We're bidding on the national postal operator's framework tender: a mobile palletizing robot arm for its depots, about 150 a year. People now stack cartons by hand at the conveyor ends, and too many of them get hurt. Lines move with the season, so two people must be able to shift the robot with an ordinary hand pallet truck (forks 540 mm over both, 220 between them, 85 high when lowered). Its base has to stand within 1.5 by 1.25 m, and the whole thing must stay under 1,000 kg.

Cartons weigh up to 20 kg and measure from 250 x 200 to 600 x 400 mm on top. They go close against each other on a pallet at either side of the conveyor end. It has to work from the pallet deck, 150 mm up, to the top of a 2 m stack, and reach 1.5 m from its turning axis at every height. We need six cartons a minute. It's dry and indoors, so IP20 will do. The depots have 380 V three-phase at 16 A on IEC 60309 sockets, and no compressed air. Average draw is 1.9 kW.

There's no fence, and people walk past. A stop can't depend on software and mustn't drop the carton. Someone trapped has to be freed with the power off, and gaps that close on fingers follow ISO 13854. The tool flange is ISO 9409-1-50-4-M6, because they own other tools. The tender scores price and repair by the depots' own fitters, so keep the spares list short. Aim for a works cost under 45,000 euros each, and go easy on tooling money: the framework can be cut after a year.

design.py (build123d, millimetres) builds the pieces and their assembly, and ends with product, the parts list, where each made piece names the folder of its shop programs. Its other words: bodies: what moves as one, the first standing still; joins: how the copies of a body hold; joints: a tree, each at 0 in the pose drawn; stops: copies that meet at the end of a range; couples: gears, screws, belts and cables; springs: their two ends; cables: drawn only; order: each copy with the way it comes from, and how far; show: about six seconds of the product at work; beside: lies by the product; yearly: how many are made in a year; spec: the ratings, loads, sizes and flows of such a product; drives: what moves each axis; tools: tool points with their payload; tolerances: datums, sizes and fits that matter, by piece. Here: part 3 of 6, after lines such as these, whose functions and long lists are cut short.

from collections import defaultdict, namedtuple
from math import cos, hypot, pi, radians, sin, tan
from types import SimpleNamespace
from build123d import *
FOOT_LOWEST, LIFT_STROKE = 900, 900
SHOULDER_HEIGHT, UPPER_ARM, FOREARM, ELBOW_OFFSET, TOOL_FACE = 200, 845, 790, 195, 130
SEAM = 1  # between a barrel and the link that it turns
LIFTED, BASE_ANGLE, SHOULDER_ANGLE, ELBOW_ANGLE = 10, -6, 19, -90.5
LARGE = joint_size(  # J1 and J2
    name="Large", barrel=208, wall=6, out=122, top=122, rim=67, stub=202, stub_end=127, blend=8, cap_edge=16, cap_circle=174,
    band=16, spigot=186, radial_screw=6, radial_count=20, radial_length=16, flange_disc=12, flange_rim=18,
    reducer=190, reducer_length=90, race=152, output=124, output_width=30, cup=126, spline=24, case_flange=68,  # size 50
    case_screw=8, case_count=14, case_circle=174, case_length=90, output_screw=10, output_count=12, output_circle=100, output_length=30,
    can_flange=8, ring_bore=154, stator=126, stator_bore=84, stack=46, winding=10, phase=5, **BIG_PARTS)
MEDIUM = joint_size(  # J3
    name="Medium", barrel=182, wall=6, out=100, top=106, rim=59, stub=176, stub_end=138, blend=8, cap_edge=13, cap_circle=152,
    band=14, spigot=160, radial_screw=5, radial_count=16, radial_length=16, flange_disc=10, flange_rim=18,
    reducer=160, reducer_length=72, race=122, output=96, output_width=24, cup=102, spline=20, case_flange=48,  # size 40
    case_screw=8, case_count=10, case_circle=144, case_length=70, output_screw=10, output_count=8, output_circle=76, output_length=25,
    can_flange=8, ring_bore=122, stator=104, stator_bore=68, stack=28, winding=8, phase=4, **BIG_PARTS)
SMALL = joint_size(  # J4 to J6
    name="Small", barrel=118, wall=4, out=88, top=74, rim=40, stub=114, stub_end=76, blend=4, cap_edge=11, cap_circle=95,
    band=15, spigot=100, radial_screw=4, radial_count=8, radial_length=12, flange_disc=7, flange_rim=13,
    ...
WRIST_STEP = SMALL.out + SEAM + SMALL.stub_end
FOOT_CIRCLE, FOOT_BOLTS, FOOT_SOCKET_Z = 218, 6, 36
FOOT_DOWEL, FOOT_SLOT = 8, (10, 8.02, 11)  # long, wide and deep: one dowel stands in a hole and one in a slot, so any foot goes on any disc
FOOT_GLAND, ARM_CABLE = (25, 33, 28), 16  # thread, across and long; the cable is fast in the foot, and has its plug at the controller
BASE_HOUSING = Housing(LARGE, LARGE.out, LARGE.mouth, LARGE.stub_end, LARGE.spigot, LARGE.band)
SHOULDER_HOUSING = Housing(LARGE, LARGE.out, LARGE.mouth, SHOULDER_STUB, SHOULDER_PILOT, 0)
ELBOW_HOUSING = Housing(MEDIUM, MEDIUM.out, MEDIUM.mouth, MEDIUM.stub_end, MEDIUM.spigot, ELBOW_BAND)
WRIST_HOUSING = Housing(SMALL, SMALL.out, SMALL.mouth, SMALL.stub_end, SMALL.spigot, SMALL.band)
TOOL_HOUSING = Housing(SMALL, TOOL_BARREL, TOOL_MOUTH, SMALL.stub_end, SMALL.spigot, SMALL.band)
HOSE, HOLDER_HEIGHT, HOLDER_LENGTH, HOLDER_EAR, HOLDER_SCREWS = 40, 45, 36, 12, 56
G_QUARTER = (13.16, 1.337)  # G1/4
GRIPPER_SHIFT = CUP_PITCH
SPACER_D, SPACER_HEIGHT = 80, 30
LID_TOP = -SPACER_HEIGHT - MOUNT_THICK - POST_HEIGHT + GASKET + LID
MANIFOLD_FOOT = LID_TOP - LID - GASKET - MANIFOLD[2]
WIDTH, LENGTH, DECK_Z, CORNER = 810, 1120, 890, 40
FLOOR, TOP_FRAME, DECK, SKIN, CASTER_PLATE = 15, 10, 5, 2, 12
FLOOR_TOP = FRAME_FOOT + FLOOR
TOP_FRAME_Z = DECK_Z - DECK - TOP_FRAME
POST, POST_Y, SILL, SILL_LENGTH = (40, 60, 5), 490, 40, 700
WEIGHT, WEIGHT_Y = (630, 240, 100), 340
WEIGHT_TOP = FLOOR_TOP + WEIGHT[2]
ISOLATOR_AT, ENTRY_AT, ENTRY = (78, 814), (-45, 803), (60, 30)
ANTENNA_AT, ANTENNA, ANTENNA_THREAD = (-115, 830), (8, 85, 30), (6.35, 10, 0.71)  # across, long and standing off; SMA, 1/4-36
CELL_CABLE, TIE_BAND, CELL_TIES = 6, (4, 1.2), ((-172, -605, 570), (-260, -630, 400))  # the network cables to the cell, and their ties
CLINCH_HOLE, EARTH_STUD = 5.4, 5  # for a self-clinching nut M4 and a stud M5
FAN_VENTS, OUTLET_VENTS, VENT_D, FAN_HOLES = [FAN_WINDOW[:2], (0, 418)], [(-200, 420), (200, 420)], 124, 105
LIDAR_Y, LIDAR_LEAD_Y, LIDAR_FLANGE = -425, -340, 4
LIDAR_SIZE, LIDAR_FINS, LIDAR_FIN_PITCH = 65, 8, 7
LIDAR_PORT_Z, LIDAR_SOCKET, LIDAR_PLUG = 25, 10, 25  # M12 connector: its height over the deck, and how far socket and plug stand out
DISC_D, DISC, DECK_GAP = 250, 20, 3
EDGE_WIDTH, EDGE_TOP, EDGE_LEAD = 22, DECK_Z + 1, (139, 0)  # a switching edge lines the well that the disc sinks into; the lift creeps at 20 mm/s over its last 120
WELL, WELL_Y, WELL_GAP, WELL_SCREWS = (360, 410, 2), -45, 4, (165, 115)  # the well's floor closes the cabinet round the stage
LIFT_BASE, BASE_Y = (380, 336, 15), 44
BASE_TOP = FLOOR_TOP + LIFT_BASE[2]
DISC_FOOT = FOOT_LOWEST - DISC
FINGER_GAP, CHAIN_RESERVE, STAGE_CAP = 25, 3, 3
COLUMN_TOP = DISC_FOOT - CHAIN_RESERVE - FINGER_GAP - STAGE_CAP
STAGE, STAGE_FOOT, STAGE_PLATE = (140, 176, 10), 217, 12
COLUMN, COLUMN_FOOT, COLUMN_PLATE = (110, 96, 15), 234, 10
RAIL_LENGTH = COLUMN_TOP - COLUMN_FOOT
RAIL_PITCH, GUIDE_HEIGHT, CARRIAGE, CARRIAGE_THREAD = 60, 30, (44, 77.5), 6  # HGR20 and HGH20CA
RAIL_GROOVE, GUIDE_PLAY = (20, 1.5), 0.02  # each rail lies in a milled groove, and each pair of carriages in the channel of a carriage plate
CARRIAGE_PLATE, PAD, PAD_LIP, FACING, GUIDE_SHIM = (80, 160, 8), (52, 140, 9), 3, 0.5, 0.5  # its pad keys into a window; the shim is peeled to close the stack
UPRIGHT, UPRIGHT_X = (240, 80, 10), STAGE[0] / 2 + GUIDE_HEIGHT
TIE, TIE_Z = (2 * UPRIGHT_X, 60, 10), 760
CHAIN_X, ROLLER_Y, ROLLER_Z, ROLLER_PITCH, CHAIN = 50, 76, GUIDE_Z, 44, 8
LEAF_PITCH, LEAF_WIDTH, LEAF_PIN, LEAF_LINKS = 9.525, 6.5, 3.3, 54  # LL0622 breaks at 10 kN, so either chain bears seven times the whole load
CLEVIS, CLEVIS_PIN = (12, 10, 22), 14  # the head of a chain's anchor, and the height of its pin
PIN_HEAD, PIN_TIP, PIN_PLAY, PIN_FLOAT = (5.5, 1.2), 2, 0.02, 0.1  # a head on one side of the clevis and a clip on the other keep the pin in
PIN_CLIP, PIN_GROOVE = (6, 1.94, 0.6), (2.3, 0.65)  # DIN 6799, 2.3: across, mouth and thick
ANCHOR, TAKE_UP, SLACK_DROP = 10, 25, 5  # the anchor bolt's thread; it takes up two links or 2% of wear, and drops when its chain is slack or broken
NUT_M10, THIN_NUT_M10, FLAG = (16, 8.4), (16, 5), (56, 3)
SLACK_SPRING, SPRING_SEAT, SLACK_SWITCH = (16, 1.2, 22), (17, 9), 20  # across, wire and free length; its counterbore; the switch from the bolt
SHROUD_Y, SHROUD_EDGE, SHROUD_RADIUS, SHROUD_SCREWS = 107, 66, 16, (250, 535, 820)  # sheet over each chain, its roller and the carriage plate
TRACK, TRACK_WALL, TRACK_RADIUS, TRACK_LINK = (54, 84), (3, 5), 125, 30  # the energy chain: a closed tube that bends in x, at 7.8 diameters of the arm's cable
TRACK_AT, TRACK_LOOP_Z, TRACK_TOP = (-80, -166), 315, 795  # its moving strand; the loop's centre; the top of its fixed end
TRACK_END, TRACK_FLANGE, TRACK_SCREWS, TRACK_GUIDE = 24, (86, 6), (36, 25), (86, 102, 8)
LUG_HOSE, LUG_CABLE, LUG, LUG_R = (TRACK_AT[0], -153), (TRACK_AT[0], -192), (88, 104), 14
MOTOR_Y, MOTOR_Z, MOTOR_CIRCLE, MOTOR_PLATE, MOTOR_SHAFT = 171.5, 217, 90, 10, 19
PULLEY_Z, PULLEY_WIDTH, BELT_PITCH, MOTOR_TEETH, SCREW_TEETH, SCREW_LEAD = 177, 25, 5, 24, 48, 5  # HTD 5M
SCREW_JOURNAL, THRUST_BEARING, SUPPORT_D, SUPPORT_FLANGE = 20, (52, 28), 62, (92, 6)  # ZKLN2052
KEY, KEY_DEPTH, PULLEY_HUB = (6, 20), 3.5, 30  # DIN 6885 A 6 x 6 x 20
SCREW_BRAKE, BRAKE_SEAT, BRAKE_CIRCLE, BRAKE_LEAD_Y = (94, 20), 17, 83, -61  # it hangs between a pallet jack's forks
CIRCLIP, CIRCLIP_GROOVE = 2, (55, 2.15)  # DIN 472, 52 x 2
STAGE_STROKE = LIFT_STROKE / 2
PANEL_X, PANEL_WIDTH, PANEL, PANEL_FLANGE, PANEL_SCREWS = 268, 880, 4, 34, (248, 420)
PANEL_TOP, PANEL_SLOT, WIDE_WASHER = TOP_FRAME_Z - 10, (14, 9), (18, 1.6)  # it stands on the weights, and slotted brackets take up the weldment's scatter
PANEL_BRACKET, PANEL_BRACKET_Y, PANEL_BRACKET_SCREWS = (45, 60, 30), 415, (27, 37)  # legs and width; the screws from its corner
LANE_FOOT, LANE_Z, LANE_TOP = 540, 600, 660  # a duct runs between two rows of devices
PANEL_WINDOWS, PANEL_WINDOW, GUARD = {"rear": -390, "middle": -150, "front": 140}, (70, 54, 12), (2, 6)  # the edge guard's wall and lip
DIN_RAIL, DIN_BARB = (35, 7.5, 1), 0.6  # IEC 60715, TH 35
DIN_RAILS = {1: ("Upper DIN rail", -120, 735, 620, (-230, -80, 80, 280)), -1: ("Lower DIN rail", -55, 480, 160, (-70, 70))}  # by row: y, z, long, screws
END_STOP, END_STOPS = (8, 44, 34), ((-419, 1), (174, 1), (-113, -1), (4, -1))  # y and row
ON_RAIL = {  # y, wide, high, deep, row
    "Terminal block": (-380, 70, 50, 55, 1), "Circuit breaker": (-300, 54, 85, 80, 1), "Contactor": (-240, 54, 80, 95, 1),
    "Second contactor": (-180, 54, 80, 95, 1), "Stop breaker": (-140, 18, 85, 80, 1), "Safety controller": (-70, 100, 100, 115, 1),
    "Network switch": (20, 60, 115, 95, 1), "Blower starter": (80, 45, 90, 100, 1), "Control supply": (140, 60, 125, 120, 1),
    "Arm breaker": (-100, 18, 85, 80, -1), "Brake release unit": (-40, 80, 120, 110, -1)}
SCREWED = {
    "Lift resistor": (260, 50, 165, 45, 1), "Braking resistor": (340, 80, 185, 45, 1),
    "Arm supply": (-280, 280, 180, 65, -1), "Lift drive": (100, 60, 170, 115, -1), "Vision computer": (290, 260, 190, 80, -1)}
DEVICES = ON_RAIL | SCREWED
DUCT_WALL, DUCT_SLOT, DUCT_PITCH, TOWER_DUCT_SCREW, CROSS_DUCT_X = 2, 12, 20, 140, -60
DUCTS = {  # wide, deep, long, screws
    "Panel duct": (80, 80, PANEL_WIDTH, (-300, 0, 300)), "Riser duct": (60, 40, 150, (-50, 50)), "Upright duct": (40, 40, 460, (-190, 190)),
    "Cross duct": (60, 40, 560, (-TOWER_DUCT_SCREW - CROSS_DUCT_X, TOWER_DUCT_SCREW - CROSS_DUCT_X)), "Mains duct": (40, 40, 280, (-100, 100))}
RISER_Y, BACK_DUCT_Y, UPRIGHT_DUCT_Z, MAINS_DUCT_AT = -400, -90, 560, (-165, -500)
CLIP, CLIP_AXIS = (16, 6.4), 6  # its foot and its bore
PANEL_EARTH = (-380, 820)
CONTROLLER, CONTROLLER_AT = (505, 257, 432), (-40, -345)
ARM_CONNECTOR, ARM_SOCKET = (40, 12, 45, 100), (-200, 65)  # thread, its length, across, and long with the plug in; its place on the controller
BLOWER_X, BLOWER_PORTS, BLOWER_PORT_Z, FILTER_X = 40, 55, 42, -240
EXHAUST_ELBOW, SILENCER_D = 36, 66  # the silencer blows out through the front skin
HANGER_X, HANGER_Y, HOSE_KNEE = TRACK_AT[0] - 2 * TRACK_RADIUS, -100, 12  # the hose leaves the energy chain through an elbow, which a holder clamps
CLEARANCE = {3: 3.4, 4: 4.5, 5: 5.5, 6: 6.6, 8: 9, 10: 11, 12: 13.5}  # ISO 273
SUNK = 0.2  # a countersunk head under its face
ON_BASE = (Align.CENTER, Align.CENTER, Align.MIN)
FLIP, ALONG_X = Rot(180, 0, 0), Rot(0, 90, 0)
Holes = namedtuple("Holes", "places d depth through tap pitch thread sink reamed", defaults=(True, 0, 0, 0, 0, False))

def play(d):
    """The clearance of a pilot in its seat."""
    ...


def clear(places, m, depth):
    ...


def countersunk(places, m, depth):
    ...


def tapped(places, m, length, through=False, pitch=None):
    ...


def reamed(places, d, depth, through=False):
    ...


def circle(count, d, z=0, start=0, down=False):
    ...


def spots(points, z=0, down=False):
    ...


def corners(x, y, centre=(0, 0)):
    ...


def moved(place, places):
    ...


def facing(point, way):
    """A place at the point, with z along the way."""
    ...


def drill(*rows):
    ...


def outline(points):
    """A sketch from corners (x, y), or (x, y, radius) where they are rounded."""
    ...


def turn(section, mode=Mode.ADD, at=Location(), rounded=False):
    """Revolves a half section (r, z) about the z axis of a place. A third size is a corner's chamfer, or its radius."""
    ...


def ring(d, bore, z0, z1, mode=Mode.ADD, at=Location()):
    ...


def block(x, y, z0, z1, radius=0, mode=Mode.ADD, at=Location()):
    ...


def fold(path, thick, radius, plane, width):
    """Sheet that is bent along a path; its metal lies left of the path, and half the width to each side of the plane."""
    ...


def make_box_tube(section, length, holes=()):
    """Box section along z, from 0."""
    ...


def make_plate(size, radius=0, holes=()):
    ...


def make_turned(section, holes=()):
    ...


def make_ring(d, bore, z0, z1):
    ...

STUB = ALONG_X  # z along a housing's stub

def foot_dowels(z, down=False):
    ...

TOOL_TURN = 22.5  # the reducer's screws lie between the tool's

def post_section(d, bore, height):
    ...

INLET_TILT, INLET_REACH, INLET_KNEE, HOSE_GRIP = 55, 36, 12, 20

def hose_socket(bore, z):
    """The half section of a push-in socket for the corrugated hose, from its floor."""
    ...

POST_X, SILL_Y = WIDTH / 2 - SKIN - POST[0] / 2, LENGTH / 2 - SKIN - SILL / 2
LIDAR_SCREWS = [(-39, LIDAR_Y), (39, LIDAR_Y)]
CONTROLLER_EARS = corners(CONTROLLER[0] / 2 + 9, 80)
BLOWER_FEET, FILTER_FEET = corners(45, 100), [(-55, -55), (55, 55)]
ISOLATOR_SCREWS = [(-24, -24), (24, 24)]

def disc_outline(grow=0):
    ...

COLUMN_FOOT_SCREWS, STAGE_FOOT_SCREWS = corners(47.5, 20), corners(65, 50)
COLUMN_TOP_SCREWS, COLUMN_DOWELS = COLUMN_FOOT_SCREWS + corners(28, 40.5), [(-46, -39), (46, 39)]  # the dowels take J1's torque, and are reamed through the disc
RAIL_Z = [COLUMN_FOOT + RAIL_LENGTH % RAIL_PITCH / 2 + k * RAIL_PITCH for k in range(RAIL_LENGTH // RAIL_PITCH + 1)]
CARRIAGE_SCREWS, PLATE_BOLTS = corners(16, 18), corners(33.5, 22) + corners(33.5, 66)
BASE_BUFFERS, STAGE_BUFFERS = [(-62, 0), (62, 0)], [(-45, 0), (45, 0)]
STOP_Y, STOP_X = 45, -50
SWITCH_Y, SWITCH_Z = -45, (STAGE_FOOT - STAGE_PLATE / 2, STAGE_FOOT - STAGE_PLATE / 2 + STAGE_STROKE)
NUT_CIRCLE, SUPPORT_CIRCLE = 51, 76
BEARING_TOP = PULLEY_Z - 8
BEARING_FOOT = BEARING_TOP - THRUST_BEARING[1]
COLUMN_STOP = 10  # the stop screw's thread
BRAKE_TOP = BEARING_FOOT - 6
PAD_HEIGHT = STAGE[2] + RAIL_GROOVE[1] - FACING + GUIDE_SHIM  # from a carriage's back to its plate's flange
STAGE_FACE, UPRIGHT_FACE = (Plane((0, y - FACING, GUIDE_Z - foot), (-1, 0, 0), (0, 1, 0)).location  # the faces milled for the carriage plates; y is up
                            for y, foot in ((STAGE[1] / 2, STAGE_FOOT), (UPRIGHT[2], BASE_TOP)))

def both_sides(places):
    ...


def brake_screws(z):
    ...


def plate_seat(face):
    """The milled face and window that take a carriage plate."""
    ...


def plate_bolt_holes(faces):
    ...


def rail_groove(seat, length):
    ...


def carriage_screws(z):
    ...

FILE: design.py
def carriage_plate_holes():
    t = CARRIAGE_PLATE[2]
    return [clear(carriage_screws(t), 5, t + PAD_HEIGHT), clear(spots(PLATE_BOLTS, t), 5, t)]


def make_carriage_plate():
    """z = 0 under its flange. The channel's lips take the carriages' side load, and the pad passes it on to the window."""
    wide, long, corner = PAD
    with BuildPart() as plate:
        block(*CARRIAGE_PLATE[:2], 0, CARRIAGE_PLATE[2])
        block(wide - GUIDE_PLAY, long - 0.4, -PAD_HEIGHT - PAD_LIP, 0, corner)
        block(CARRIAGE[0] + GUIDE_PLAY, 2 * long, -PAD_HEIGHT - PAD_LIP, -PAD_HEIGHT, mode=Mode.SUBTRACT)
        drill(*carriage_plate_holes())
    return plate.part


def make_guide_shim():
    with BuildPart() as shim:
        block(*CARRIAGE_PLATE[:2], 0, GUIDE_SHIM, 2)
        block(PAD[0] + 1, PAD[1] + 1, 0, GUIDE_SHIM, PAD[2], Mode.SUBTRACT)
        drill(clear(spots(PLATE_BOLTS, GUIDE_SHIM), 5, GUIDE_SHIM))
    return shim.part


def upright_holes():
    def back(points):
        return [facing((-y, UPRIGHT[2], z - BASE_TOP), (0, 1, 0)) for y, z in points]
    t, (x, y) = UPRIGHT[2], WELL_SCREWS
    return [tapped(back([(STOP_Y, STAGE_FOOT + STAGE_STROKE + 5)]), 10, t, True), tapped(back([(SWITCH_Y, z) for z in SWITCH_Z]), 12, t, True, 1),
            plate_bolt_holes([UPRIGHT_FACE]),
            tapped([facing((side * UPRIGHT[0] / 2, TOWER_DUCT_SCREW - UPRIGHT_X, LANE_Z - BASE_TOP), (side, 0, 0)) for side in (-1, 1)], 4, t, True),
            tapped(spots([(side * y, x - UPRIGHT_X) for side in (-1, 1)], COLUMN_TOP - BASE_TOP), 5, 10)]


def make_upright():
    """Channel along z; its back lies on y = 0."""
    wide, deep, t = UPRIGHT
    with BuildPart() as upright:
        block(wide, deep, 0, COLUMN_TOP - BASE_TOP, at=Pos(0, deep / 2, 0))
        block(wide - 2 * t, deep, 0, COLUMN_TOP - BASE_TOP, mode=Mode.SUBTRACT, at=Pos(0, deep / 2 + t, 0))
        plate_seat(UPRIGHT_FACE)
        drill(*upright_holes())
    return upright.part


def make_tie():
    return make_plate(TIE)


def stage_stop():
    return facing((STOP_X, STAGE[1] / 2, COLUMN_FOOT + STAGE_STROKE + COLUMN_STOP / 2 - STAGE_FOOT), (0, 1, 0))


def roller_screw():
    return Pos(STAGE[0] / 2, ROLLER_Y, ROLLER_Z - STAGE_FOOT) * ALONG_X


ROLLER_WINDOW = (2 * (STAGE[0] / 2 - STAGE[2] - CHAIN_X), 60, 7)  # wide, high, corner
OUTER_SEAT = Plane((STAGE[0] / 2 - RAIL_GROOVE[1], 0, 0), (0, 1, 0), (1, 0, 0)).location  # the floors of the rails' grooves; y is up
INNER_SEAT = Plane((0, COLUMN[1] / 2 - RAIL_GROOVE[1], 0), (-1, 0, 0), (0, 1, 0)).location


def rail_screws(seat, foot):
    return both_sides([seat * Pos(0, z - foot, 0) for z in RAIL_Z])


def shroud_screws(out):
    return [facing((side * (STAGE[0] / 2 + out), SHROUD_EDGE + 7, z - STAGE_FOOT), (side, 0, 0)) for side in (-1, 1) for z in SHROUD_SCREWS]


def stage_holes():
    t = STAGE[2]
    return [plate_bolt_holes(both_sides([STAGE_FACE])), tapped(rail_screws(OUTER_SEAT, STAGE_FOOT), 5, t - RAIL_GROOVE[1], True),
            tapped(both_sides([stage_stop()]), COLUMN_STOP, t, True), countersunk(both_sides([roller_screw()]), 8, t),
            tapped(both_sides(shroud_screws(0)), 4, t, True),
            tapped(spots(STAGE_FOOT_SCREWS, 0, True), 6, 15), tapped(spots(STAGE_FOOT_SCREWS, COLUMN_TOP - STAGE_FOOT), 4, 9)]


def make_stage():
    length = COLUMN_TOP - STAGE_FOOT
    with BuildPart() as stage:
        add(make_box_tube(STAGE, length))
        for face in both_sides([STAGE_FACE]):
            plate_seat(face)
            block(*ROLLER_WINDOW[:2], -STAGE[2] - 0.5, 1, ROLLER_WINDOW[2], Mode.SUBTRACT, face * Pos(-CHAIN_X, 0, 0))
        for seat in both_sides([OUTER_SEAT]):
            rail_groove(seat, length)
        drill(*stage_holes())
    return stage.part


def make_shroud():
    """z = 0 at the stage's foot."""
    x, y, length = STAGE[0] / 2, SHROUD_Y - SKIN, COLUMN_TOP - STAGE_FOOT
    with BuildPart() as shroud:
        fold([(-x, SHROUD_EDGE), (-x, y), (x, y), (x, SHROUD_EDGE)], SKIN, SHROUD_RADIUS, Plane.XY.offset(length / 2), length)
        drill(clear(shroud_screws(SKIN), 4, SKIN))
    return shroud.part


def stage_cap_holes():
    return [countersunk(spots(STAGE_FOOT_SCREWS, STAGE_CAP), 4, STAGE_CAP)]


def stage_outline(gap):
    """The stage with its shrouds, and that much room round it."""
    with BuildSketch() as plan:
        RectangleRounded(STAGE[0] + 2 * (SKIN + gap), 2 * (SHROUD_Y + gap), SHROUD_RADIUS + SKIN + gap)
    return plan.sketch


def rail_room(seat):
    """Round two rails back to back."""
    return 2 * (seat.position.length + 17.5 + WELL_GAP), RAIL_GROOVE[0] + 2 * WELL_GAP


def make_stage_cap():
    with BuildPart() as cap:
        extrude(stage_outline(0), STAGE_CAP)
        block(COLUMN[0] + 2 * WELL_GAP, COLUMN[1] + 2 * WELL_GAP, 0, STAGE_CAP, 3, Mode.SUBTRACT)
        block(*rail_room(INNER_SEAT)[::-1], 0, STAGE_CAP, 3, Mode.SUBTRACT)
        drill(*stage_cap_holes())
    return cap.part


HOSE_HOLE, CABLE_HOLE = 47, 20


def track_screws(z, down=False):
    return spots(corners(*TRACK_SCREWS), z, down)


def make_track_end():
    """An end bracket of the energy chain; z = 0 on its seat."""
    with BuildPart() as end:
        block(*TRACK, -TRACK_END, 0, 3)
        block(TRACK_FLANGE[0], TRACK[1], -TRACK_FLANGE[1], 0, 6)
        drill(clear(track_screws(0), 5, TRACK_FLANGE[1]),
              *[Holes(spots([(0, y - TRACK_AT[1])]), d, TRACK_END) for (_, y), d in ((LUG_HOSE, HOSE), (LUG_CABLE, ARM_CABLE))])
    return end.part


TRACK_STRAND = DISC_FOOT - TRACK_END - TRACK_LOOP_Z


def make_track():
    """The links of the energy chain that stay straight; z = 0 at their top."""
    with BuildPart() as links:
        block(*TRACK, -TRACK_STRAND, 0, 3)
        with Locations(*[(side * TRACK[0] / 2, 0, -z) for side in (-1, 1) for z in range(TRACK_LINK, TRACK_STRAND - 5, TRACK_LINK)]):
            Box(3, TRACK[1], 4, mode=Mode.SUBTRACT)
        block(TRACK[0] - 2 * TRACK_WALL[0], TRACK[1] - 2 * TRACK_WALL[1], -TRACK_STRAND, 0, 3, Mode.SUBTRACT)
    return links.part


def track_guide_holes():
    return [countersunk(track_screws(TRACK_GUIDE[2]), 4, TRACK_GUIDE[2])]


def make_track_guide():
    """It is screwed onto the well's floor, and keeps the energy chain off the sheet's edge."""
    with BuildPart() as guide:
        block(*TRACK_GUIDE[:2], 0, TRACK_GUIDE[2], LUG_R - 1)
        block(TRACK[0] + 2, TRACK[1] + 2, 0, TRACK_GUIDE[2], 3, Mode.SUBTRACT)
        drill(*track_guide_holes())
    return guide.part


def make_hose_elbow():
    """The hose comes up into one socket below z = 0 and leaves the other along y, behind the shank that the holder clamps."""
    r, shank, spout = HOSE / 2, HANGER_Y - LUG_HOSE[1], Rot(-90, 0, 0)
    with BuildPart() as elbow:
        Sphere(r + 2)
        turn([(0, 4), *hose_socket(0, HOSE_KNEE)], at=FLIP)
        turn([(0, 0), (r + 0.5, 0), (r + 0.5, shank + HOLDER_LENGTH / 2), *hose_socket(0, shank + HOLDER_LENGTH / 2 + 8)], at=spout)
        ring(HOSE + 0.4, 0, HOSE_KNEE, HOSE_KNEE + HOSE_GRIP, Mode.SUBTRACT, FLIP)
        Sphere(r - 3, mode=Mode.SUBTRACT)
        for place, reach in ((FLIP, HOSE_KNEE), (spout, shank + HOLDER_LENGTH)):
            ring(HOSE - 8, 0, 0, reach, Mode.SUBTRACT, place)
    return elbow.part


def make_well_floor():
    t = WELL[2]
    with BuildPart() as floor:
        block(*WELL[:2], 0, t, 10, at=Pos(0, WELL_Y, 0))
        extrude(stage_outline(WELL_GAP), t, mode=Mode.SUBTRACT)
        block(*rail_room(OUTER_SEAT), 0, t, 3, Mode.SUBTRACT)
        block(TRACK[0] + 6, TRACK[1] + 6, 0, t, 5, Mode.SUBTRACT, Pos(*TRACK_AT, 0))
        drill(clear(spots(corners(*WELL_SCREWS), t), 5, t), Holes(moved(Pos(*TRACK_AT, 0), track_screws(t)), CLINCH_HOLE, t), Holes(spots([EDGE_LEAD], t), 10, t))
    return floor.part


def make_safety_edge():
    """z = 0 on the well's floor."""
    high = EDGE_TOP - COLUMN_TOP - WELL[2]
    with BuildPart() as edge:
        extrude(disc_outline(DECK_GAP + EDGE_WIDTH), high, dir=(0, 0, 1))
        extrude(disc_outline(DECK_GAP), high, dir=(0, 0, 1), mode=Mode.SUBTRACT)
    return edge.part


def nut_screws(z):
    """DIN 69051, hole pattern 1."""
    return [Rot(0, 0, side + angle) * Pos(NUT_CIRCLE / 2, 0, z) for side in (90, 270) for angle in (-45, 0, 45)]


def stage_plate_holes():
    t = STAGE_PLATE
    return [clear(spots(STAGE_FOOT_SCREWS, t), 6, t), tapped(nut_screws(t), 6, t, True), tapped(spots(STAGE_BUFFERS, t), 4, t, True)]


def make_stage_plate():
    with BuildPart() as plate:
        block(STAGE[0] + 6, STAGE[1], 0, STAGE_PLATE, 5)
        block(2 * UPRIGHT_X - 6, 120, 0, STAGE_PLATE, 5)
        ring(30, 0, 0, STAGE_PLATE, Mode.SUBTRACT)
        drill(*stage_plate_holes())
    return plate.part


def column_holes():
    high = DISC_FOOT - COLUMN_FOOT
    return [tapped(rail_screws(INNER_SEAT, COLUMN_FOOT), 5, COLUMN[2] - RAIL_GROOVE[1], True),
            tapped(spots(COLUMN_TOP_SCREWS, high) + spots(COLUMN_FOOT_SCREWS, 0, True), 8, 22), reamed(spots(COLUMN_DOWELS, high), 10, 15)]


def make_column():
    with BuildPart() as column:
        add(make_box_tube(COLUMN, DISC_FOOT - COLUMN_FOOT))
        for seat in both_sides([INNER_SEAT]):
            rail_groove(seat, DISC_FOOT - COLUMN_FOOT)
        drill(*column_holes())
    return column.part


def column_anchors(z):
    return both_sides(spots([(CHAIN_X, ROLLER_Y - ROLLER_PITCH / 2)], z))


def column_plate_holes():
    return [countersunk(spots(COLUMN_FOOT_SCREWS, 0, True), 8, COLUMN_PLATE), tapped(column_anchors(COLUMN_PLATE), 8, COLUMN_PLATE, True)]


def make_column_plate():
    with BuildPart() as plate:
        block(STAGE[0] - 2 * STAGE[2] - 4, STAGE[1] - 2 * STAGE[2] - 8, 0, COLUMN_PLATE, 4)
        ring(66, 0, 0, COLUMN_PLATE, Mode.SUBTRACT)
        drill(*column_plate_holes())
    return plate.part


def disc_holes():
    return [countersunk(spots(COLUMN_TOP_SCREWS, DISC), 8, DISC), tapped(circle(FOOT_BOLTS, FOOT_CIRCLE, DISC), 10, DISC, True),
            reamed(foot_dowels(DISC), FOOT_DOWEL, 11), reamed(spots(COLUMN_DOWELS, DISC), 10, DISC, True),
            Holes(spots([LUG_CABLE], DISC), CABLE_HOLE, DISC), tapped(moved(Pos(*TRACK_AT, 0), track_screws(0, True)), 5, 12)]


def make_disc():
    with BuildPart() as disc:
        extrude(disc_outline(), DISC, dir=(0, 0, 1))
        drill(Holes(spots([LUG_HOSE], DISC), HOSE_HOLE, DISC), *disc_holes())
    return disc.part


def rail_holes():
    return spots([(0, z - COLUMN_TOP) for z in RAIL_Z], 17.5)


def make_rail():
    """HGR20; y = 0 at its upper end, z = 0 on its seat."""
    with BuildPart() as rail:
        section = outline([(-10, 0), (10, 0), (10, 6), (7, 9), (7, 11), (10, 14), (8, 17.5), (-8, 17.5), (-10, 14), (-7, 11), (-7, 9), (-10, 6)])
        extrude(Plane.XZ.location * section, RAIL_LENGTH, dir=(0, -1, 0))
        drill(Holes(rail_holes(), 9.5, 8.5, False), Holes(rail_holes(), 6, 17.5))
    return rail.part


def make_carriage():
    with BuildPart() as carriage:
        block(*CARRIAGE, 4.6, GUIDE_HEIGHT)
        section = outline([(-10.1, 0), (10.1, 0), (10.1, 6), (7.1, 9.05), (7.1, 10.95), (10.1, 14), (8.05, 17.6),
                           (-8.05, 17.6), (-10.1, 14), (-7.1, 10.95), (-7.1, 9.05), (-10.1, 6)])
        extrude(Plane.XZ.location * section, CARRIAGE[1], dir=(0, -1, 0), both=True, mode=Mode.SUBTRACT)
        drill(Holes(spots(CARRIAGE_SCREWS, GUIDE_HEIGHT), 5, CARRIAGE_THREAD, False))
    return carriage.part


def key_place(shaft, z):
    """On the floor of a shaft's keyway, under a pulley's middle; x runs along the shaft."""
    return Pos(shaft / 2 - KEY_DEPTH, 0, z + PULLEY_WIDTH / 2) * ALONG_X


def key_bar(place=Location(), mode=Mode.ADD):
    with BuildSketch(Plane(place)) as plan:
        SlotOverall(KEY[1], KEY[0])
    extrude(plan.sketch, KEY[0], mode=mode)


def make_key():
    with BuildPart() as key:
        key_bar()
    return key.part


def make_ball_screw():
    """Its end is turned for the keyed pulley, the bearing and the lock nut, which draws them against the shoulder, and for the brake's hub."""
    top, shoulder, r = STAGE_FOOT + STAGE_STROKE + 70, PULLEY_Z + PULLEY_WIDTH, SCREW_JOURNAL / 2
    end, neck = BRAKE_TOP - SCREW_BRAKE[1] + 1, BRAKE_TOP - 2
    with BuildPart() as screw:
        turn([(0, end), (BRAKE_SEAT / 2, end, 0.8), (BRAKE_SEAT / 2, neck), (r, neck, 0.8), (r, shoulder), (12.5, shoulder), (12.5, top, 1.5), (0, top)])
        key_bar(key_place(SCREW_JOURNAL, PULLEY_Z), Mode.SUBTRACT)
        block(4, BRAKE_SEAT, end, neck, mode=Mode.SUBTRACT, at=Pos(BRAKE_SEAT / 2, 0, 0))
    return screw.part


def make_screw_brake():
    """Flat spring-applied brake; z = 0 on its upper face."""
    d, high = SCREW_BRAKE
    with BuildPart() as brake:
        turn([(18, 0), (d / 2, 0), (d / 2, -high, 1), (18, -high), (18, -8), (36, -8), (36, -4), (18, -4)])
        drill(Holes(brake_screws(-high), 9.5, 5.5, False), clear(brake_screws(-high), 5, high))
    return brake.part


def make_screw_brake_hub():
    foot = 2 - SCREW_BRAKE[1]
    with BuildPart() as hub:
        ring(35.8, BRAKE_SEAT + 0.04, foot, -3)
        ring(70, 35, -7.8, -4.2)
        block(3, 12, foot, -3, at=Pos(BRAKE_SEAT / 2 - 0.48, 0, 0))
    return hub.part


def brake_ring_section():
    """It centres the brake on the thrust bearing's housing."""
    return post_section(SCREW_BRAKE[0], SUPPORT_D + play(SUPPORT_D), FLOOR_TOP - BRAKE_TOP)


def brake_ring_holes():
    return [clear(brake_screws(0), 5, FLOOR_TOP - BRAKE_TOP)]


def make_ball_nut():
    with BuildPart() as nut:
        turn([(12.55, 0), (31, 0), (31, 10), (20, 10), (20, 51), (12.55, 51)])
        block(48, 70, 0, 51, mode=Mode.INTERSECT)
        drill(clear(nut_screws(10), 6, 10))
    return nut.part


def support_section():
    """The thrust bearing's housing; z = 0 on the lift's base."""
    seat, floor, (flange, high) = THRUST_BEARING[0] / 2, BEARING_FOOT - BASE_TOP, SUPPORT_FLANGE
    top, (groove, wide) = BEARING_TOP - BASE_TOP, CIRCLIP_GROOVE
    return [(seat - 4, floor - 6, 0.4), (SUPPORT_D / 2, floor - 6, 1), (SUPPORT_D / 2, 0), (flange / 2, 0), (flange / 2, high, 0.5), (seat, high, 0.6),
            (seat, top + wide), (groove / 2, top + wide), (groove / 2, top), (seat, top), (seat, floor), (seat - 4, floor)]


def make_circlip():
    outside = CIRCLIP_GROOVE[0]
    with BuildPart() as clip:
        ring(outside, outside - 9.4, 0, CIRCLIP)
        block(outside, 12, 0, CIRCLIP, mode=Mode.SUBTRACT, at=Pos(outside / 2, 0, 0))
        drill(Holes(spots([(outside / 2 - 3.8, side * 8.5) for side in (-1, 1)], CIRCLIP), 2.5, CIRCLIP))
    return clip.part


def support_holes():
    return [countersunk(circle(4, SUPPORT_CIRCLE, SUPPORT_FLANGE[1], 45), 6, SUPPORT_FLANGE[1])]


def make_lock_nut():
    with BuildPart() as nut:
        ring(32, SCREW_JOURNAL, -6, 0)
        for place in circle(4, 32):
            block(4, 4, -6, 0, mode=Mode.SUBTRACT, at=place)
    return nut.part


def pulley_d(teeth):
    return teeth * BELT_PITCH / pi


def make_pulley(teeth, shaft, hub, flange=0):
    """Its hub reaches from and to those heights. Only the small pulley has flanges, so the large one drops into the belt's loop."""
    r = pulley_d(teeth) / 2 - 0.6
    with BuildPart() as pulley:
        ring(2 * r, 0, 0, PULLEY_WIDTH)
        ring(PULLEY_HUB, 0, *hub)
        for z in (0, PULLEY_WIDTH - 2) if flange else ():
            ring(2 * (r + flange), 0, z, z + 2)
        ring(shaft + 0.02, 0, *hub, Mode.SUBTRACT)
        block(2 * (KEY[0] - KEY_DEPTH + 0.3), KEY[0] + 0.02, *hub, mode=Mode.SUBTRACT, at=Pos(shaft / 2, 0, 0))
    return pulley.part


MOTOR_COLLAR, SHAFT_END, END_WASHER = -4, PULLEY_Z - MOTOR_Z + 0.5, 2  # the end screw draws the pulley against the shaft's collar


def make_motor_shaft():
    with BuildPart() as shaft:
        ring(MOTOR_SHAFT, 0, SHAFT_END, 119.9)
        ring(MOTOR_SHAFT + 6, 0, MOTOR_COLLAR, -3.1)
        key_bar(key_place(MOTOR_SHAFT, PULLEY_Z - MOTOR_Z), Mode.SUBTRACT)
        ring(6, 0, SHAFT_END, SHAFT_END + 16, Mode.SUBTRACT)
    return shaft.part


def make_belt():
    with BuildPart() as belt:
        for grow, mode in ((1.6, Mode.ADD), (-0.6, Mode.SUBTRACT)):
            big, small = pulley_d(SCREW_TEETH) / 2 + grow, pulley_d(MOTOR_TEETH) / 2 + grow
            s = (big - small) / MOTOR_Y
            c = (1 - s * s) ** 0.5
            with BuildSketch(Plane.XY.offset(2.5)):
                with BuildLine():
                    low = ThreePointArc((-big * c, big * s), (0, -big), (big * c, big * s))
                    high = ThreePointArc((small * c, MOTOR_Y + small * s), (0, MOTOR_Y + small), (-small * c, MOTOR_Y + small * s))
                    Line(low @ 1, high @ 0)
                    Line(high @ 1, low @ 0)
                make_face()
            extrude(amount=PULLEY_WIDTH - 5, mode=mode)
    return belt.part


def motor_plate_holes():
    return [tapped(circle(4, MOTOR_CIRCLE, MOTOR_PLATE, 45), 6, MOTOR_PLATE, True)]


def make_motor_plate():
    with BuildPart() as plate:
        block(130, 92, 0, MOTOR_PLATE, 6)
        with BuildSketch():
            Circle(35.2)
            with Locations(*corners(52, 32)):
                SlotOverall(12, 7.5, rotation=90)  # to tension the belt
        extrude(amount=MOTOR_PLATE, mode=Mode.SUBTRACT)
        drill(*motor_plate_holes())
    return plate.part


def make_lift_motor():
    """80 mm servo with brake and encoder; z = 0 on its flange, the shaft toward -z."""
    with BuildPart() as motor:
        block(80, 80, 0, 8, 5)
        extrude(Pos(0, 0, 8) * outline([(-40, -14), (-14, -40), (14, -40), (40, -14), (40, 14), (14, 40), (-14, 40), (-40, 14)]), 140, dir=(0, 0, 1))
        ring(70, 0, -3, 175)
        block(24, 18, 120, 140, at=Pos(0, 48, 0))
        ring(MOTOR_SHAFT + 0.1, 0, -3, 120, Mode.SUBTRACT)
        drill(clear(circle(4, MOTOR_CIRCLE, 8, 45), 6, 8))
    return motor.part


def make_buffer(d, high, m):
    return make_turned([(0, -8), (m / 2, -8), (m / 2, 0), (d / 2, 0), (d / 2, high, 1.5), (0, high)])


ANCHOR_HEAD = SLACK_DROP + THIN_NUT_M10[1] + TAKE_UP  # over the lift's base
ANCHOR_BOLT = ANCHOR_HEAD + LIFT_BASE[2] + FLAG[1] + NUT_M10[1] + THIN_NUT_M10[1] + 3.6


def make_chain_anchor(m, length):
    """A clevis on a threaded shank; z = 0 under its head."""
    wide, deep, high = CLEVIS
    with BuildPart() as anchor:
        ring(m, 0, -length, 0)
        block(wide, deep, 0, high, 1.5)
        block(LEAF_WIDTH + 0.2, deep, CLEVIS_PIN - CHAIN / 2 - 1, high, mode=Mode.SUBTRACT)
        drill(Holes([Pos(wide / 2, 0, CLEVIS_PIN) * ALONG_X], LEAF_PIN, wide))
    return anchor.part


def make_chain_pin():
    """z = 0 on the cheek that the clip lies against."""
    r, wide, (head, high), (groove, slot) = (LEAF_PIN - PIN_PLAY) / 2, CLEVIS[0], PIN_HEAD, PIN_GROOVE
    return make_turned([(0, -PIN_TIP), (r, -PIN_TIP, 0.3), (r, -PIN_FLOAT - slot), (groove / 2, -PIN_FLOAT - slot), (groove / 2, -PIN_FLOAT), (r, -PIN_FLOAT),
                        (r, wide), (head / 2, wide), (head / 2, wide + high, 0.3), (0, wide + high)])


def make_pin_clip():
    across, mouth, thick = PIN_CLIP
    with BuildPart() as clip:
        ring(across, PIN_GROOVE[0], 0, thick)
        block(across, mouth, 0, thick, mode=Mode.SUBTRACT, at=Pos(across / 2, 0, 0))
    return clip.part


def make_leaf_chain():
    with BuildPart() as chain:
        with BuildSketch(Plane.YZ):
            SlotCenterPoint((0, LEAF_LINKS * LEAF_PITCH / 2), (0, 0), CHAIN)
            with Locations(*[(side * CHAIN / 2, (k + 0.5) * LEAF_PITCH) for side in (-1, 1) for k in range(1, LEAF_LINKS, 2)]):
                Rectangle(2, 3, mode=Mode.SUBTRACT)
            Circle(LEAF_PIN / 2 + 0.03, mode=Mode.SUBTRACT)
        extrude(amount=LEAF_WIDTH / 2, both=True)
    return chain.part


def make_anchor_flag():
    return make_ring(FLAG[0], CLEARANCE[ANCHOR], 0, FLAG[1])


def make_slack_spring():
    across, wire, _ = SLACK_SPRING
    return make_ring(across, across - 2 * wire, 0, SPRING_SEAT[1])


def make_roller_hub():
    """z = 0 on the stage's wall, and +z away from it."""
    reach = STAGE[0] / 2 - STAGE[2] - CHAIN_X
    return make_turned([(4, 0), (9, 0), (9, reach + 7), (0, reach + 7), (0, 14), (4, 14)])


def make_roller():
    r = (ROLLER_PITCH - CHAIN) / 2
    return make_turned([(9.05, -7), (r + 6, -7), (r + 6, -5), (r, -5), (r, 5), (r + 6, 5), (r + 6, 7), (9.05, 7)])


def make_bushing(d, bore, grip, collar):
    """A gland or grommet; z = 0 on the wall."""
    return make_turned([(bore / 2, -grip), (d / 2, -grip), (d / 2, 0), (collar / 2, 0), (collar / 2, d / 4, 0.05 * d), (bore / 2, d / 4)])


# ---------------------------------------------------------------- Controls but for the panel's fittings and the sensors
def on_panel(y, z):
    """On the electrical plate: x along the cabinet, y up, z out of the plate."""
    return Plane((PANEL_X, y, z), (0, 1, 0), (1, 0, 0)).location

def device_place(name):
    y, _, high, _, row = DEVICES[name]
    return on_panel(y, DIN_RAILS[row][2] if name in ON_RAIL else LANE_TOP + high / 2 if row > 0 else LANE_FOOT - high / 2)


def device_ears(name):
    _, wide, high, _, _ = DEVICES[name]
    return spots(corners(wide / 2 - 15, high / 2 + 7) if wide > 150 else [(0, -high / 2 - 7), (0, high / 2 + 7)], 2)


def din_foot(wide):
    across, high, t = DIN_RAIL
    block(wide, across + 0.2, high - t - 0.1, high, mode=Mode.SUBTRACT)
    block(wide, across - 2 * DIN_BARB, 0, high, mode=Mode.SUBTRACT)


def make_device(name):
    _, wide, high, deep, row = DEVICES[name]
    with BuildPart() as device:
        block(wide, high, 2, deep, 3)
        block(wide + 2, 14, deep - 12, deep, mode=Mode.SUBTRACT, at=Pos(0, -row * (high / 2 - 7), 0))  # the step of its terminals
        if high > 120:
            with BuildSketch(Plane.XY.offset(deep)):
                with GridLocations(12, 0, int(wide / 12) - 1, 1):
                    Rectangle(5, high - 50)
            extrude(amount=-6, mode=Mode.SUBTRACT)
        if name in ON_RAIL:
            din_foot(wide)
        else:
            block(wide, high + 28, 0, 2, 2)
            drill(clear(device_ears(name), 4, 2))
    return device.part


def make_end_stop():
    wide, high, deep = END_STOP
    with BuildPart() as stop:
        block(wide, high, 2, deep)
        din_foot(wide)
    return stop.part


def din_screws(row, z):
    return spots([(x, 0) for x in DIN_RAILS[row][4]], z)


def make_din_rail(row):
    (across, high, t), long = DIN_RAIL, DIN_RAILS[row][3]
    half = [(across / 2 - 4, 0), (across / 2 - 4, high - t), (across / 2, high - t), (across / 2, high), (across / 2 - 4 - t, high), (across / 2 - 4 - t, t)]
    with BuildPart() as rail:
        extrude(Plane.YZ.location * outline(half + [(-y, z) for y, z in half[::-1]]), long / 2, both=True)
        drill(clear(din_screws(row, t), 4, t))
    return rail.part


PANEL_DUCTS = [("Panel duct", on_panel(0, LANE_Z)),  # x along a duct, z out of what it is screwed to
               *[(name, Plane((PANEL_X - PANEL, y, z), (0, 0, 1), (-1, 0, 0)).location)
                 for name, y, z in (("Riser duct", RISER_Y, 725), ("Upright duct", BACK_DUCT_Y, UPRIGHT_DUCT_Z))]]
TOP_DUCTS = [("Cross duct", Pos(CROSS_DUCT_X, RISER_Y, TOP_FRAME_Z) * FLIP), ("Mains duct", Pos(*MAINS_DUCT_AT, TOP_FRAME_Z) * FLIP)]
TOWER_DUCT = ("Cross duct", Plane((CROSS_DUCT_X, UPRIGHT[0] / 2, LANE_Z), (1, 0, 0), (0, 1, 0)).location)
POST_DUCT = ("Upright duct", Plane((POST[0] / 2 - POST_X, -POST_Y, UPRIGHT_DUCT_Z), (0, 0, 1), (1, 0, 0)).location)  # the mains lead has its ducts to itself


def duct_screws(name, z):
    return spots([(x, 0) for x in DUCTS[name][3]], z)


def duct_seats(ducts):
    return [place * screw for name, place in ducts for screw in duct_screws(name, 0)]


def window_outline(grow):
    wide, high, corner = PANEL_WINDOW
    return wide + 2 * grow, high + 2 * grow, corner + grow


def make_duct(name):
    """Slotted wiring duct; the floor of the panel's is cut out over the plate's windows."""
    wide, deep, long, _ = DUCTS[name]
    with BuildPart() as duct:
        block(long, wide, 0, deep - DUCT_WALL)
        block(long, wide - 2 * DUCT_WALL, DUCT_WALL, deep, mode=Mode.SUBTRACT)
        with BuildSketch(Plane.XZ):
            with Locations((0, deep / 2 + 3 * DUCT_WALL)), GridLocations(DUCT_PITCH, 0, 2 * int((long / 2 - DUCT_SLOT) / DUCT_PITCH) + 1, 1):
                Rectangle(DUCT_SLOT, deep)
        extrude(amount=wide, both=True, mode=Mode.SUBTRACT)
        for y in PANEL_WINDOWS.values() if name == "Panel duct" else ():
            *size, corner = window_outline(GUARD[1] + 1)
            block(*size, 0, DUCT_WALL, corner, Mode.SUBTRACT, Pos(y, 0, 0))
        drill(clear(duct_screws(name, DUCT_WALL), 4, DUCT_WALL))
    return duct.part


def make_duct_lid(name):
    wide, deep, long, _ = DUCTS[name]
    with BuildPart() as lid:
        block(long, wide + 2, deep - 3 * DUCT_WALL, deep)
        block(long, wide, 0, deep - DUCT_WALL, mode=Mode.SUBTRACT)
    return lid.part


def make_edge_guard():
    """z = 0 on the plate's face."""
    wall, lip = GUARD
    with BuildPart() as guard:
        for grow, z0, z1, mode in ((lip, -PANEL - wall, wall, Mode.ADD), (lip + 1, -PANEL, 0, Mode.SUBTRACT), (0, -PANEL, 0, Mode.ADD),
                                   (-wall, -PANEL - wall, wall, Mode.SUBTRACT)):
            *size, corner = window_outline(grow)
            block(*size, z0, z1, corner, mode)
    return guard.part


def make_cable_clip():
    """x along its cable."""
    foot, bore = CLIP
    with BuildPart() as clip:
        block(foot, foot, 0, 2, 2)
        ring(bore + 3, 0, -4, 4, at=Pos(0, 0, CLIP_AXIS) * ALONG_X)
        ring(bore, 0, -foot, foot, Mode.SUBTRACT, Pos(0, 0, CLIP_AXIS) * ALONG_X)
    return clip.part


def panel_brackets():
    return [Pos(PANEL_X, end * PANEL_BRACKET_Y, TOP_FRAME_Z) for end in (-1, 1)]


def bracket_slots():
    """Under the top frame, and on the plate; x runs along each slot."""
    out, down = PANEL_BRACKET_SCREWS
    return Pos(out, 0, -PANEL) * FLIP, Pos(PANEL, 0, -down) * ALONG_X


def slot_through(places):
    for place in places:
        with BuildSketch(Plane(place)) as slot:
            SlotOverall(*PANEL_SLOT)
        extrude(slot.sketch, -PANEL, mode=Mode.SUBTRACT)


def make_panel_bracket():
    out, down, wide = PANEL_BRACKET
    with BuildPart() as bracket:
        fold([(out, 0), (0, 0), (0, -down)], PANEL, PANEL, Plane.XZ, wide)
        slot_through(bracket_slots())
    return bracket.part


def panel_holes():
    ears = [device_place(name) * ear * Pos(0, 0, -2) for name in SCREWED for ear in device_ears(name)]
    rails = [on_panel(y, z) * screw for row, (_, y, z, *_) in DIN_RAILS.items() for screw in din_screws(row, 0)]
    return [tapped(ears + rails + duct_seats(PANEL_DUCTS), 4, PANEL, True),
            tapped([bracket * bracket_slots()[1] * Pos(0, 0, -PANEL) for bracket in panel_brackets()], 6, PANEL, True)]


def make_earth_lug():
    with BuildPart() as lug:
        ring(10, 5.3, 0, 1)
        block(6, 8, 0, 1, at=Pos(0, -8, 0))
        block(6, 10, 0, 6, 1, at=Pos(0, -16, 0))
    return lug.part


def make_clinch_nut():
    return make_turned([(2, -0.9), (CLINCH_HOLE / 2, -0.9), (CLINCH_HOLE / 2, 0), (3.95, 0), (3.95, 2), (2, 2)])


def panel_screws():
    x, y = PANEL_SCREWS
    return [place * Rot(0, 0, 90) for place in spots([(x, -y), (x, y)], WEIGHT_TOP + PANEL)]


def make_electrical_plate():
    with BuildPart() as plate:
        fold([(PANEL_X - PANEL_FLANGE, WEIGHT_TOP), (PANEL_X, WEIGHT_TOP), (PANEL_X, PANEL_TOP)], PANEL, PANEL, Plane.XZ, PANEL_WIDTH)
        with BuildSketch(*[Plane(on_panel(y, LANE_Z)) for y in PANEL_WINDOWS.values()]):
            RectangleRounded(*PANEL_WINDOW)
        extrude(amount=-PANEL, mode=Mode.SUBTRACT)
        slot_through(panel_screws())
        drill(Holes([on_panel(*PANEL_EARTH)], EARTH_STUD, PANEL), *panel_holes())
    return plate.part


def make_controller():
    wide, deep, high = CONTROLLER
    with BuildPart() as controller:
        block(wide + 36, 190, 0, 3, 5)
        block(wide, deep, 3, high, 8)
        with BuildSketch(Plane.XZ.offset(deep / 2)):
            with Locations((0, 160)), GridLocations(0, 14, 1, 10):
                Rectangle(300, 6)
        extrude(amount=-3, mode=Mode.SUBTRACT)
        drill(clear(spots(CONTROLLER_EARS, 3), 6, 3), Holes(spots([ARM_SOCKET], high), ARM_CONNECTOR[0], ARM_CONNECTOR[1] + 3, False))
    return controller.part


BLOWER_AXIS, BLOWER_MOUTH, CONNECTOR_FLOOR = 160, -95, 8
FILTER_PORTS = [Pos(0, 0, 200), Pos(68, -10, BLOWER_PORT_Z) * ALONG_X, facing((0, 68, BLOWER_PORT_Z), (0, 1, 0))]  # in, out, relief valve
ELBOW_PORT = facing((0, EXHAUST_ELBOW, EXHAUST_ELBOW), (0, 1, 0))


def blower_port(side):
    return Pos(BLOWER_MOUTH, side * BLOWER_PORTS, BLOWER_PORT_Z) * Rot(0, -90, 0)


def make_blower():
    """Side-channel blower: ring housing, motor, and two ports G1 1/4 that face -x."""
    axis = Pos(0, 0, BLOWER_AXIS) * ALONG_X
    with BuildPart() as blower:
        block(130, 225, 0, 4, 6)
        turn([(0, -130), (62, -130, 10), (68, -80), (68, 60), (140, 60, 18), (140, 150, 22), (90, 150), (80, 135), (0, 135)], at=axis)
        block(190, 170, 3, 78, 0, at=Pos(BLOWER_MOUTH + 95, 0, 0))
        block(80, 80, BLOWER_AXIS + 50, BLOWER_AXIS + 105, 8, at=Pos(-15, 0, 0))
        drill(Holes([blower_port(-1), blower_port(1)], 41.9, 25, False), clear(spots(BLOWER_FEET, 4), 8, 4))
    return blower.part


def make_filter():
    with BuildPart() as bowl:
        block(130, 130, 0, 3, 8)
        turn([(0, 3), (60, 3), (60, 150), (64, 150), (64, 200, 8), (0, 200)])
        for port in FILTER_PORTS[1:]:
            ring(52, 0, -40, 0, at=port)
        drill(clear(spots(FILTER_FEET, 3), 6, 3), Holes(spots([(38, 0)], 200), G_QUARTER[0], 12, False), Holes(FILTER_PORTS, 41.9, 25, False))
    return bowl.part


def make_exhaust_elbow():
    with BuildPart() as elbow:
        turn([(16, -18), (20.95, -18, 1), (20.95, 0), (27, 0), (27, EXHAUST_ELBOW + 27, 8), (0, EXHAUST_ELBOW + 27), (0, EXHAUST_ELBOW + 16), (16, EXHAUST_ELBOW + 16)])
        ring(52, 32, -EXHAUST_ELBOW + 16, 0, at=ELBOW_PORT)
        drill(Holes([ELBOW_PORT], 41.9, 22, False), Holes([ELBOW_PORT], 30, EXHAUST_ELBOW, False))
    return elbow.part


def make_silencer():
    r, length = SILENCER_D / 2, LENGTH / 2 - WEIGHT_Y - BLOWER_PORTS - EXHAUST_ELBOW
    return make_turned([(0, -18), (20.95, -18, 1), (20.95, 0), (r, 0, 3), (r, length, 1), (r - 4, length), (r - 4, length - 2), (0, length - 2)])


def make_hose_connector():
    return make_turned([(16, -18), (20.95, -18, 1), (20.95, 0), *hose_socket(32, CONNECTOR_FLOOR)])


def make_fan():
    """120 mm fan; z = 0 on the skin, and the fan toward -z."""
    with BuildPart() as fan:
        block(120, 120, -25, 0, 6)
        ring(115, 42, -25, 0, Mode.SUBTRACT)
        for k in range(7):
            block(40, 26, -0.8, 0.8, at=Rot(0, 0, k * 360 / 7) * Pos(36, 0, -14) * Rot(35, 0, 0))
        for angle in (45, 135):
            block(118, 4, -3, 0, at=Rot(0, 0, angle))
        drill(Holes(spots([(s * FAN_HOLES / 2, s * FAN_HOLES / 2) for s in (-1, 1)]), 4, 12, False))
    return fan.part


def make_button(head, high, neck=0):
    """A 22 mm panel fitting; z = 0 on the panel."""
    top = [(14.5, 0), (14.5, 4), (10, 4), (10, neck), (head / 2, neck), (head / 2, high, 3.5)] if neck else [(head / 2, 0), (head / 2, high, 1.5)]
    return make_turned([(0, -36), (9.5, -36), (9.5, -14), (11, -14), (11, 0), *top, (0, high)])


def make_release_key():
    with BuildPart() as switch:
        add(make_button(28, 8))
        block(2, 9, 3, 8, mode=Mode.SUBTRACT)  # the keyway
    return switch.part


def make_isolator_plate():
    return make_plate((62, 62, 5), 3, [clear(spots(ISOLATOR_SCREWS, 5), 4, 5), Holes(spots([(0, 0)], 5), 8.1, 5)])


def make_isolator_knob():
    with BuildPart() as knob:
        turn([(0, -12), (4, -12), (4, 5), (24, 5), (24, 15, 2), (0, 15)])
        block(11, 46, 15, 30, 4)
    return knob.part


def make_isolator_body():
    with BuildPart() as body:
        block(62, 62, -55, 0, 4)
        drill(Holes(spots(ISOLATOR_SCREWS), 4, 10, False), Holes(spots([(0, 0)]), 8.1, 12, False))
    return body.part


ENTRY_HOLES = [-18, -6, 6, 18]


def make_cable_entry():
    with BuildPart() as entry:
        block(ENTRY[0] + 6, ENTRY[1] + 6, 0, 8, 2)
        block(*ENTRY, -SKIN, 0)
        block(ENTRY[0] + 1.2, ENTRY[1] - 10, -SKIN - 3, -SKIN)
        drill(Holes(spots([(x, 0) for x in ENTRY_HOLES], 8), 9, 14))
    return entry.part


def make_antenna():
    """z = 0 on the panel; its whip is folded down at the knuckle."""
    (d, long, off), (thread, reach, _) = ANTENNA, ANTENNA_THREAD
    with BuildPart() as antenna:
        turn([(0, -reach), (thread / 2, -reach), (thread / 2, 0), (5, 0), (5, off + 5, 2), (0, off + 5)])
        turn([(0, 0), (d / 2, 0), (d / 2 - 1, long, 1.5), (0, long)], at=Pos(0, 0, off) * Rot(90, 0, 0))
    return antenna.part


def make_cable_tie():
    """Round three cables that lie side by side along x."""
    wide, thick = TIE_BAND
    with BuildPart() as tie:
        with BuildSketch():
            SlotOverall(3 * CELL_CABLE + 2 * thick, CELL_CABLE + 2 * thick)
            with Locations((0, CELL_CABLE / 2 + 2 * thick)):
                Rectangle(6, 4 * thick)
            SlotOverall(3 * CELL_CABLE, CELL_CABLE, mode=Mode.SUBTRACT)
        extrude(amount=wide / 2, both=True)
    return tie.part


def make_sensor_case(size, screws, radius=5):
    with BuildPart() as case:
        block(size[0], size[1], 0, size[2], radius)
        drill(Holes(spots(screws, size[2]), 8, size[2] - 6, False), clear(spots(screws, 6), 4, 6))
    return case.part


def make_scanner_head():
    return make_turned([(0, 0), (27, 0), (30, 16), (37, 24), (37, 31, 3), (22, 36), (0, 36)])


def make_lidar_body():
    with BuildPart() as body:
        block(90, 66, 0, LIDAR_FLANGE, 4)
        block(LIDAR_SIZE, LIDAR_SIZE, LIDAR_FLANGE, 39, 6)
        ring(52, 0, 39, 42)
        with BuildSketch(Plane.XY.offset(12)) as grooves:  # between the cooling fins
            with GridLocations(LIDAR_SIZE, LIDAR_FIN_PITCH, 2, LIDAR_FINS):
                Rectangle(11, 4)
        extrude(grooves.sketch, 27, mode=Mode.SUBTRACT)
        ring(14, 0, 0, LIDAR_SOCKET, at=facing((0, LIDAR_SIZE / 2, LIDAR_PORT_Z), (0, 1, 0)))
        drill(clear(spots([(x, 0) for x, _ in LIDAR_SCREWS], LIDAR_FLANGE), 4, LIDAR_FLANGE))
    return body.part


def make_lidar_plug():
    return make_turned([(0, 0), (7.5, 0), (7.5, 14), (5, 17), (4, LIDAR_PLUG), (0, LIDAR_PLUG)])


def make_lidar_dome():
    with BuildPart() as dome:
        Sphere(22, arc_size1=0, align=ON_BASE)
    return dome.part


# ---------------------------------------------------------------- Where the links stand
def stub_end(housing, h):
    return housing * STUB * Pos(0, 0, h.stub_end)


def driven_by(housing, h, j):
    """The place of the output flange that carries this housing's stub."""
    return stub_end(housing, h) * Pos(0, 0, SEAM + j.out)


def point(place, x=0, y=0, z=0):
    return (place * Pos(x, y, z)).position


def way(place, x=0, y=0, z=1):
    return point(place, x, y, z) - place.position


def listed(vector):
    return [round(v, 4) for v in vector]


ORIGIN = Location()
STAGE_AT, COLUMN_AT = Pos(0, 0, LIFTED / 2), Pos(0, 0, LIFTED)
FOOT_AT = Pos(0, 0, FOOT_LOWEST + LIFTED)
OUT_1 = FOOT_AT * Pos(0, 0, SHOULDER_HEIGHT)
JOINT_1 = OUT_1 * Rot(0, 0, BASE_ANGLE - 90)
OUT_2 = driven_by(JOINT_1, BASE_HOUSING, LARGE)
JOINT_2 = OUT_2 * Rot(0, 0, 90 + SHOULDER_ANGLE)
JOINT_3 = JOINT_2 * Pos(UPPER_ARM, 0, 0) * Rot(0, 0, 180)
OUT_3 = JOINT_2 * Pos(UPPER_ARM, 0, 0) * Rot(0, 0, ELBOW_ANGLE)
ELBOW_AT = OUT_3 * Pos(0, 0, -MEDIUM.out - SEAM)
FOREARM_AT = OUT_3 * Pos(0, 0, -ELBOW_OFFSET)
JOINT_4 = FOREARM_AT * Pos(FOREARM, 0, 0) * Rot(0, 180, 0)
JOINT_5 = Plane(point(JOINT_4, z=-WRIST_STEP), way(JOINT_4), -way(Rot(0, 0, BASE_ANGLE), 1, 0, 0)).location
OUT_4 = driven_by(JOINT_5, WRIST_HOUSING, SMALL)
JOINT_6 = Plane(point(JOINT_5, z=-WRIST_STEP), way(JOINT_5), (0, 0, 1)).location
OUT_5 = driven_by(JOINT_6, TOOL_HOUSING, SMALL)
OUT_6 = Pos(JOINT_6.position)
TOOL_AT = OUT_6 * Pos(0, 0, -TOOL_FACE)
MANIFOLD_AT = TOOL_AT * Pos(GRIPPER_SHIFT, 0, MANIFOLD_FOOT)
LID_AT = TOOL_AT * Pos(GRIPPER_SHIFT, 0, LID_TOP)
MOUNT_AT = TOOL_AT * Pos(GRIPPER_SHIFT, 0, -SPACER_HEIGHT)

Axis6 = namedtuple("Axis6", "name housing cap h place out link next_link on_housing ratio")
AXES = [  # link: what carries the housing; next_link: what carries the output flange
    Axis6("J1", "Base housing", "Base cap", BASE_HOUSING, JOINT_1, OUT_1, "shoulder", "column", False, 160),
    Axis6("J2", "Shoulder housing", "Shoulder cap", SHOULDER_HOUSING, JOINT_2, OUT_2, "upper arm", "shoulder", False, 160),
    Axis6("J3", "Elbow housing", "Elbow cap", ELBOW_HOUSING, JOINT_3, OUT_3, "upper arm", "forearm", True, 160),
    Axis6("J4", "Wrist housing", "Wrist cap", WRIST_HOUSING, JOINT_4, OUT_4, "forearm", "wrist", True, 100),
    Axis6("J5", "Wrist housing", "Wrist cap", WRIST_HOUSING, JOINT_5, OUT_5, "wrist", "hand", True, 100),
    Axis6("J6", "Tool housing", "Wrist cap", TOOL_HOUSING, JOINT_6, OUT_6 * Rot(0, 0, TOOL_TURN), "hand", "gripper", True, 100)]
EFFICIENCY = 0.8
FUSED = {"J3": "Wrist fuse socket", "J6": "Tool fuse socket"}  # where the 48 V goes on in thinner cores
RATINGS = {"Large": (7.5, 1400, 125), "Medium": (3.8, 840, 150), "Small": (1.35, 156, 210)}  # the motor's N m, the joint's peak N m, degrees a second; the small peak is capped at what the next bearing takes as tilt

# ---------------------------------------------------------------- Copies, joins and the order of assembly
places, bodies = defaultdict(list), defaultdict(list, cabinet=[])
joins, joints, couples, drives, stops, springs, order = [], [], [], [], [], [], []
UP, DOWN = Vector(0, 0, 1), Vector(0, 0, -1)


def put(name, place, body="cabinet"):
    places[name].append(place)
    bodies[body].append(f"{name}-{len(places[name])}")
    return bodies[body][-1]


def step(copies, towards=None, travel=300):
    """One step of the order: the copies come from that way."""
    copies = [copies] if isinstance(copies, str) else list(copies)
    return {"put": copies} if towards is None else {"put": copies, "from": listed(towards), "travel": travel}


def along(copies, *moves):
    return {"put": [copies] if isinstance(copies, str) else copies, "path": [listed(m) for m in moves]}


def group(name, *steps):
    order.append({"group": name, "steps": list(steps)})
    return "@" + name


def fitted(name, at, body="cabinet", travel=60, join=None):
    """Like pieces, each along its own z; one step for each way."""
    ways = defaultdict(list)
    for place in at:
        ways[tuple(listed(way(place)))].append(copy := put(name, place, body))
        joins.extend([[copy, *join]] if join else [])
    return [step(copies, w, travel) for w, copies in ways.items()]


def screws(kind, m, length, at, body="cabinet", travel=None):
    """In the arm, the gripper and the lift they are set with medium threadlocker."""
    sunk = Pos(0, 0, -SUNK * (kind == "Countersunk"))
    return fitted(f"{kind} screw M{m}x{length}", [place * sunk for place in at], body, travel or length + 5)


def join(how, first, *others):
    joins.extend([other, first, how] for other in others)


def hinge(name, on, moves, place, sign=1, **more):
    joints.append({"name": name, "type": "hinge", "on": on, "moves": moves, "at": listed(place.position), "axis": listed(way(place) * sign), **more})
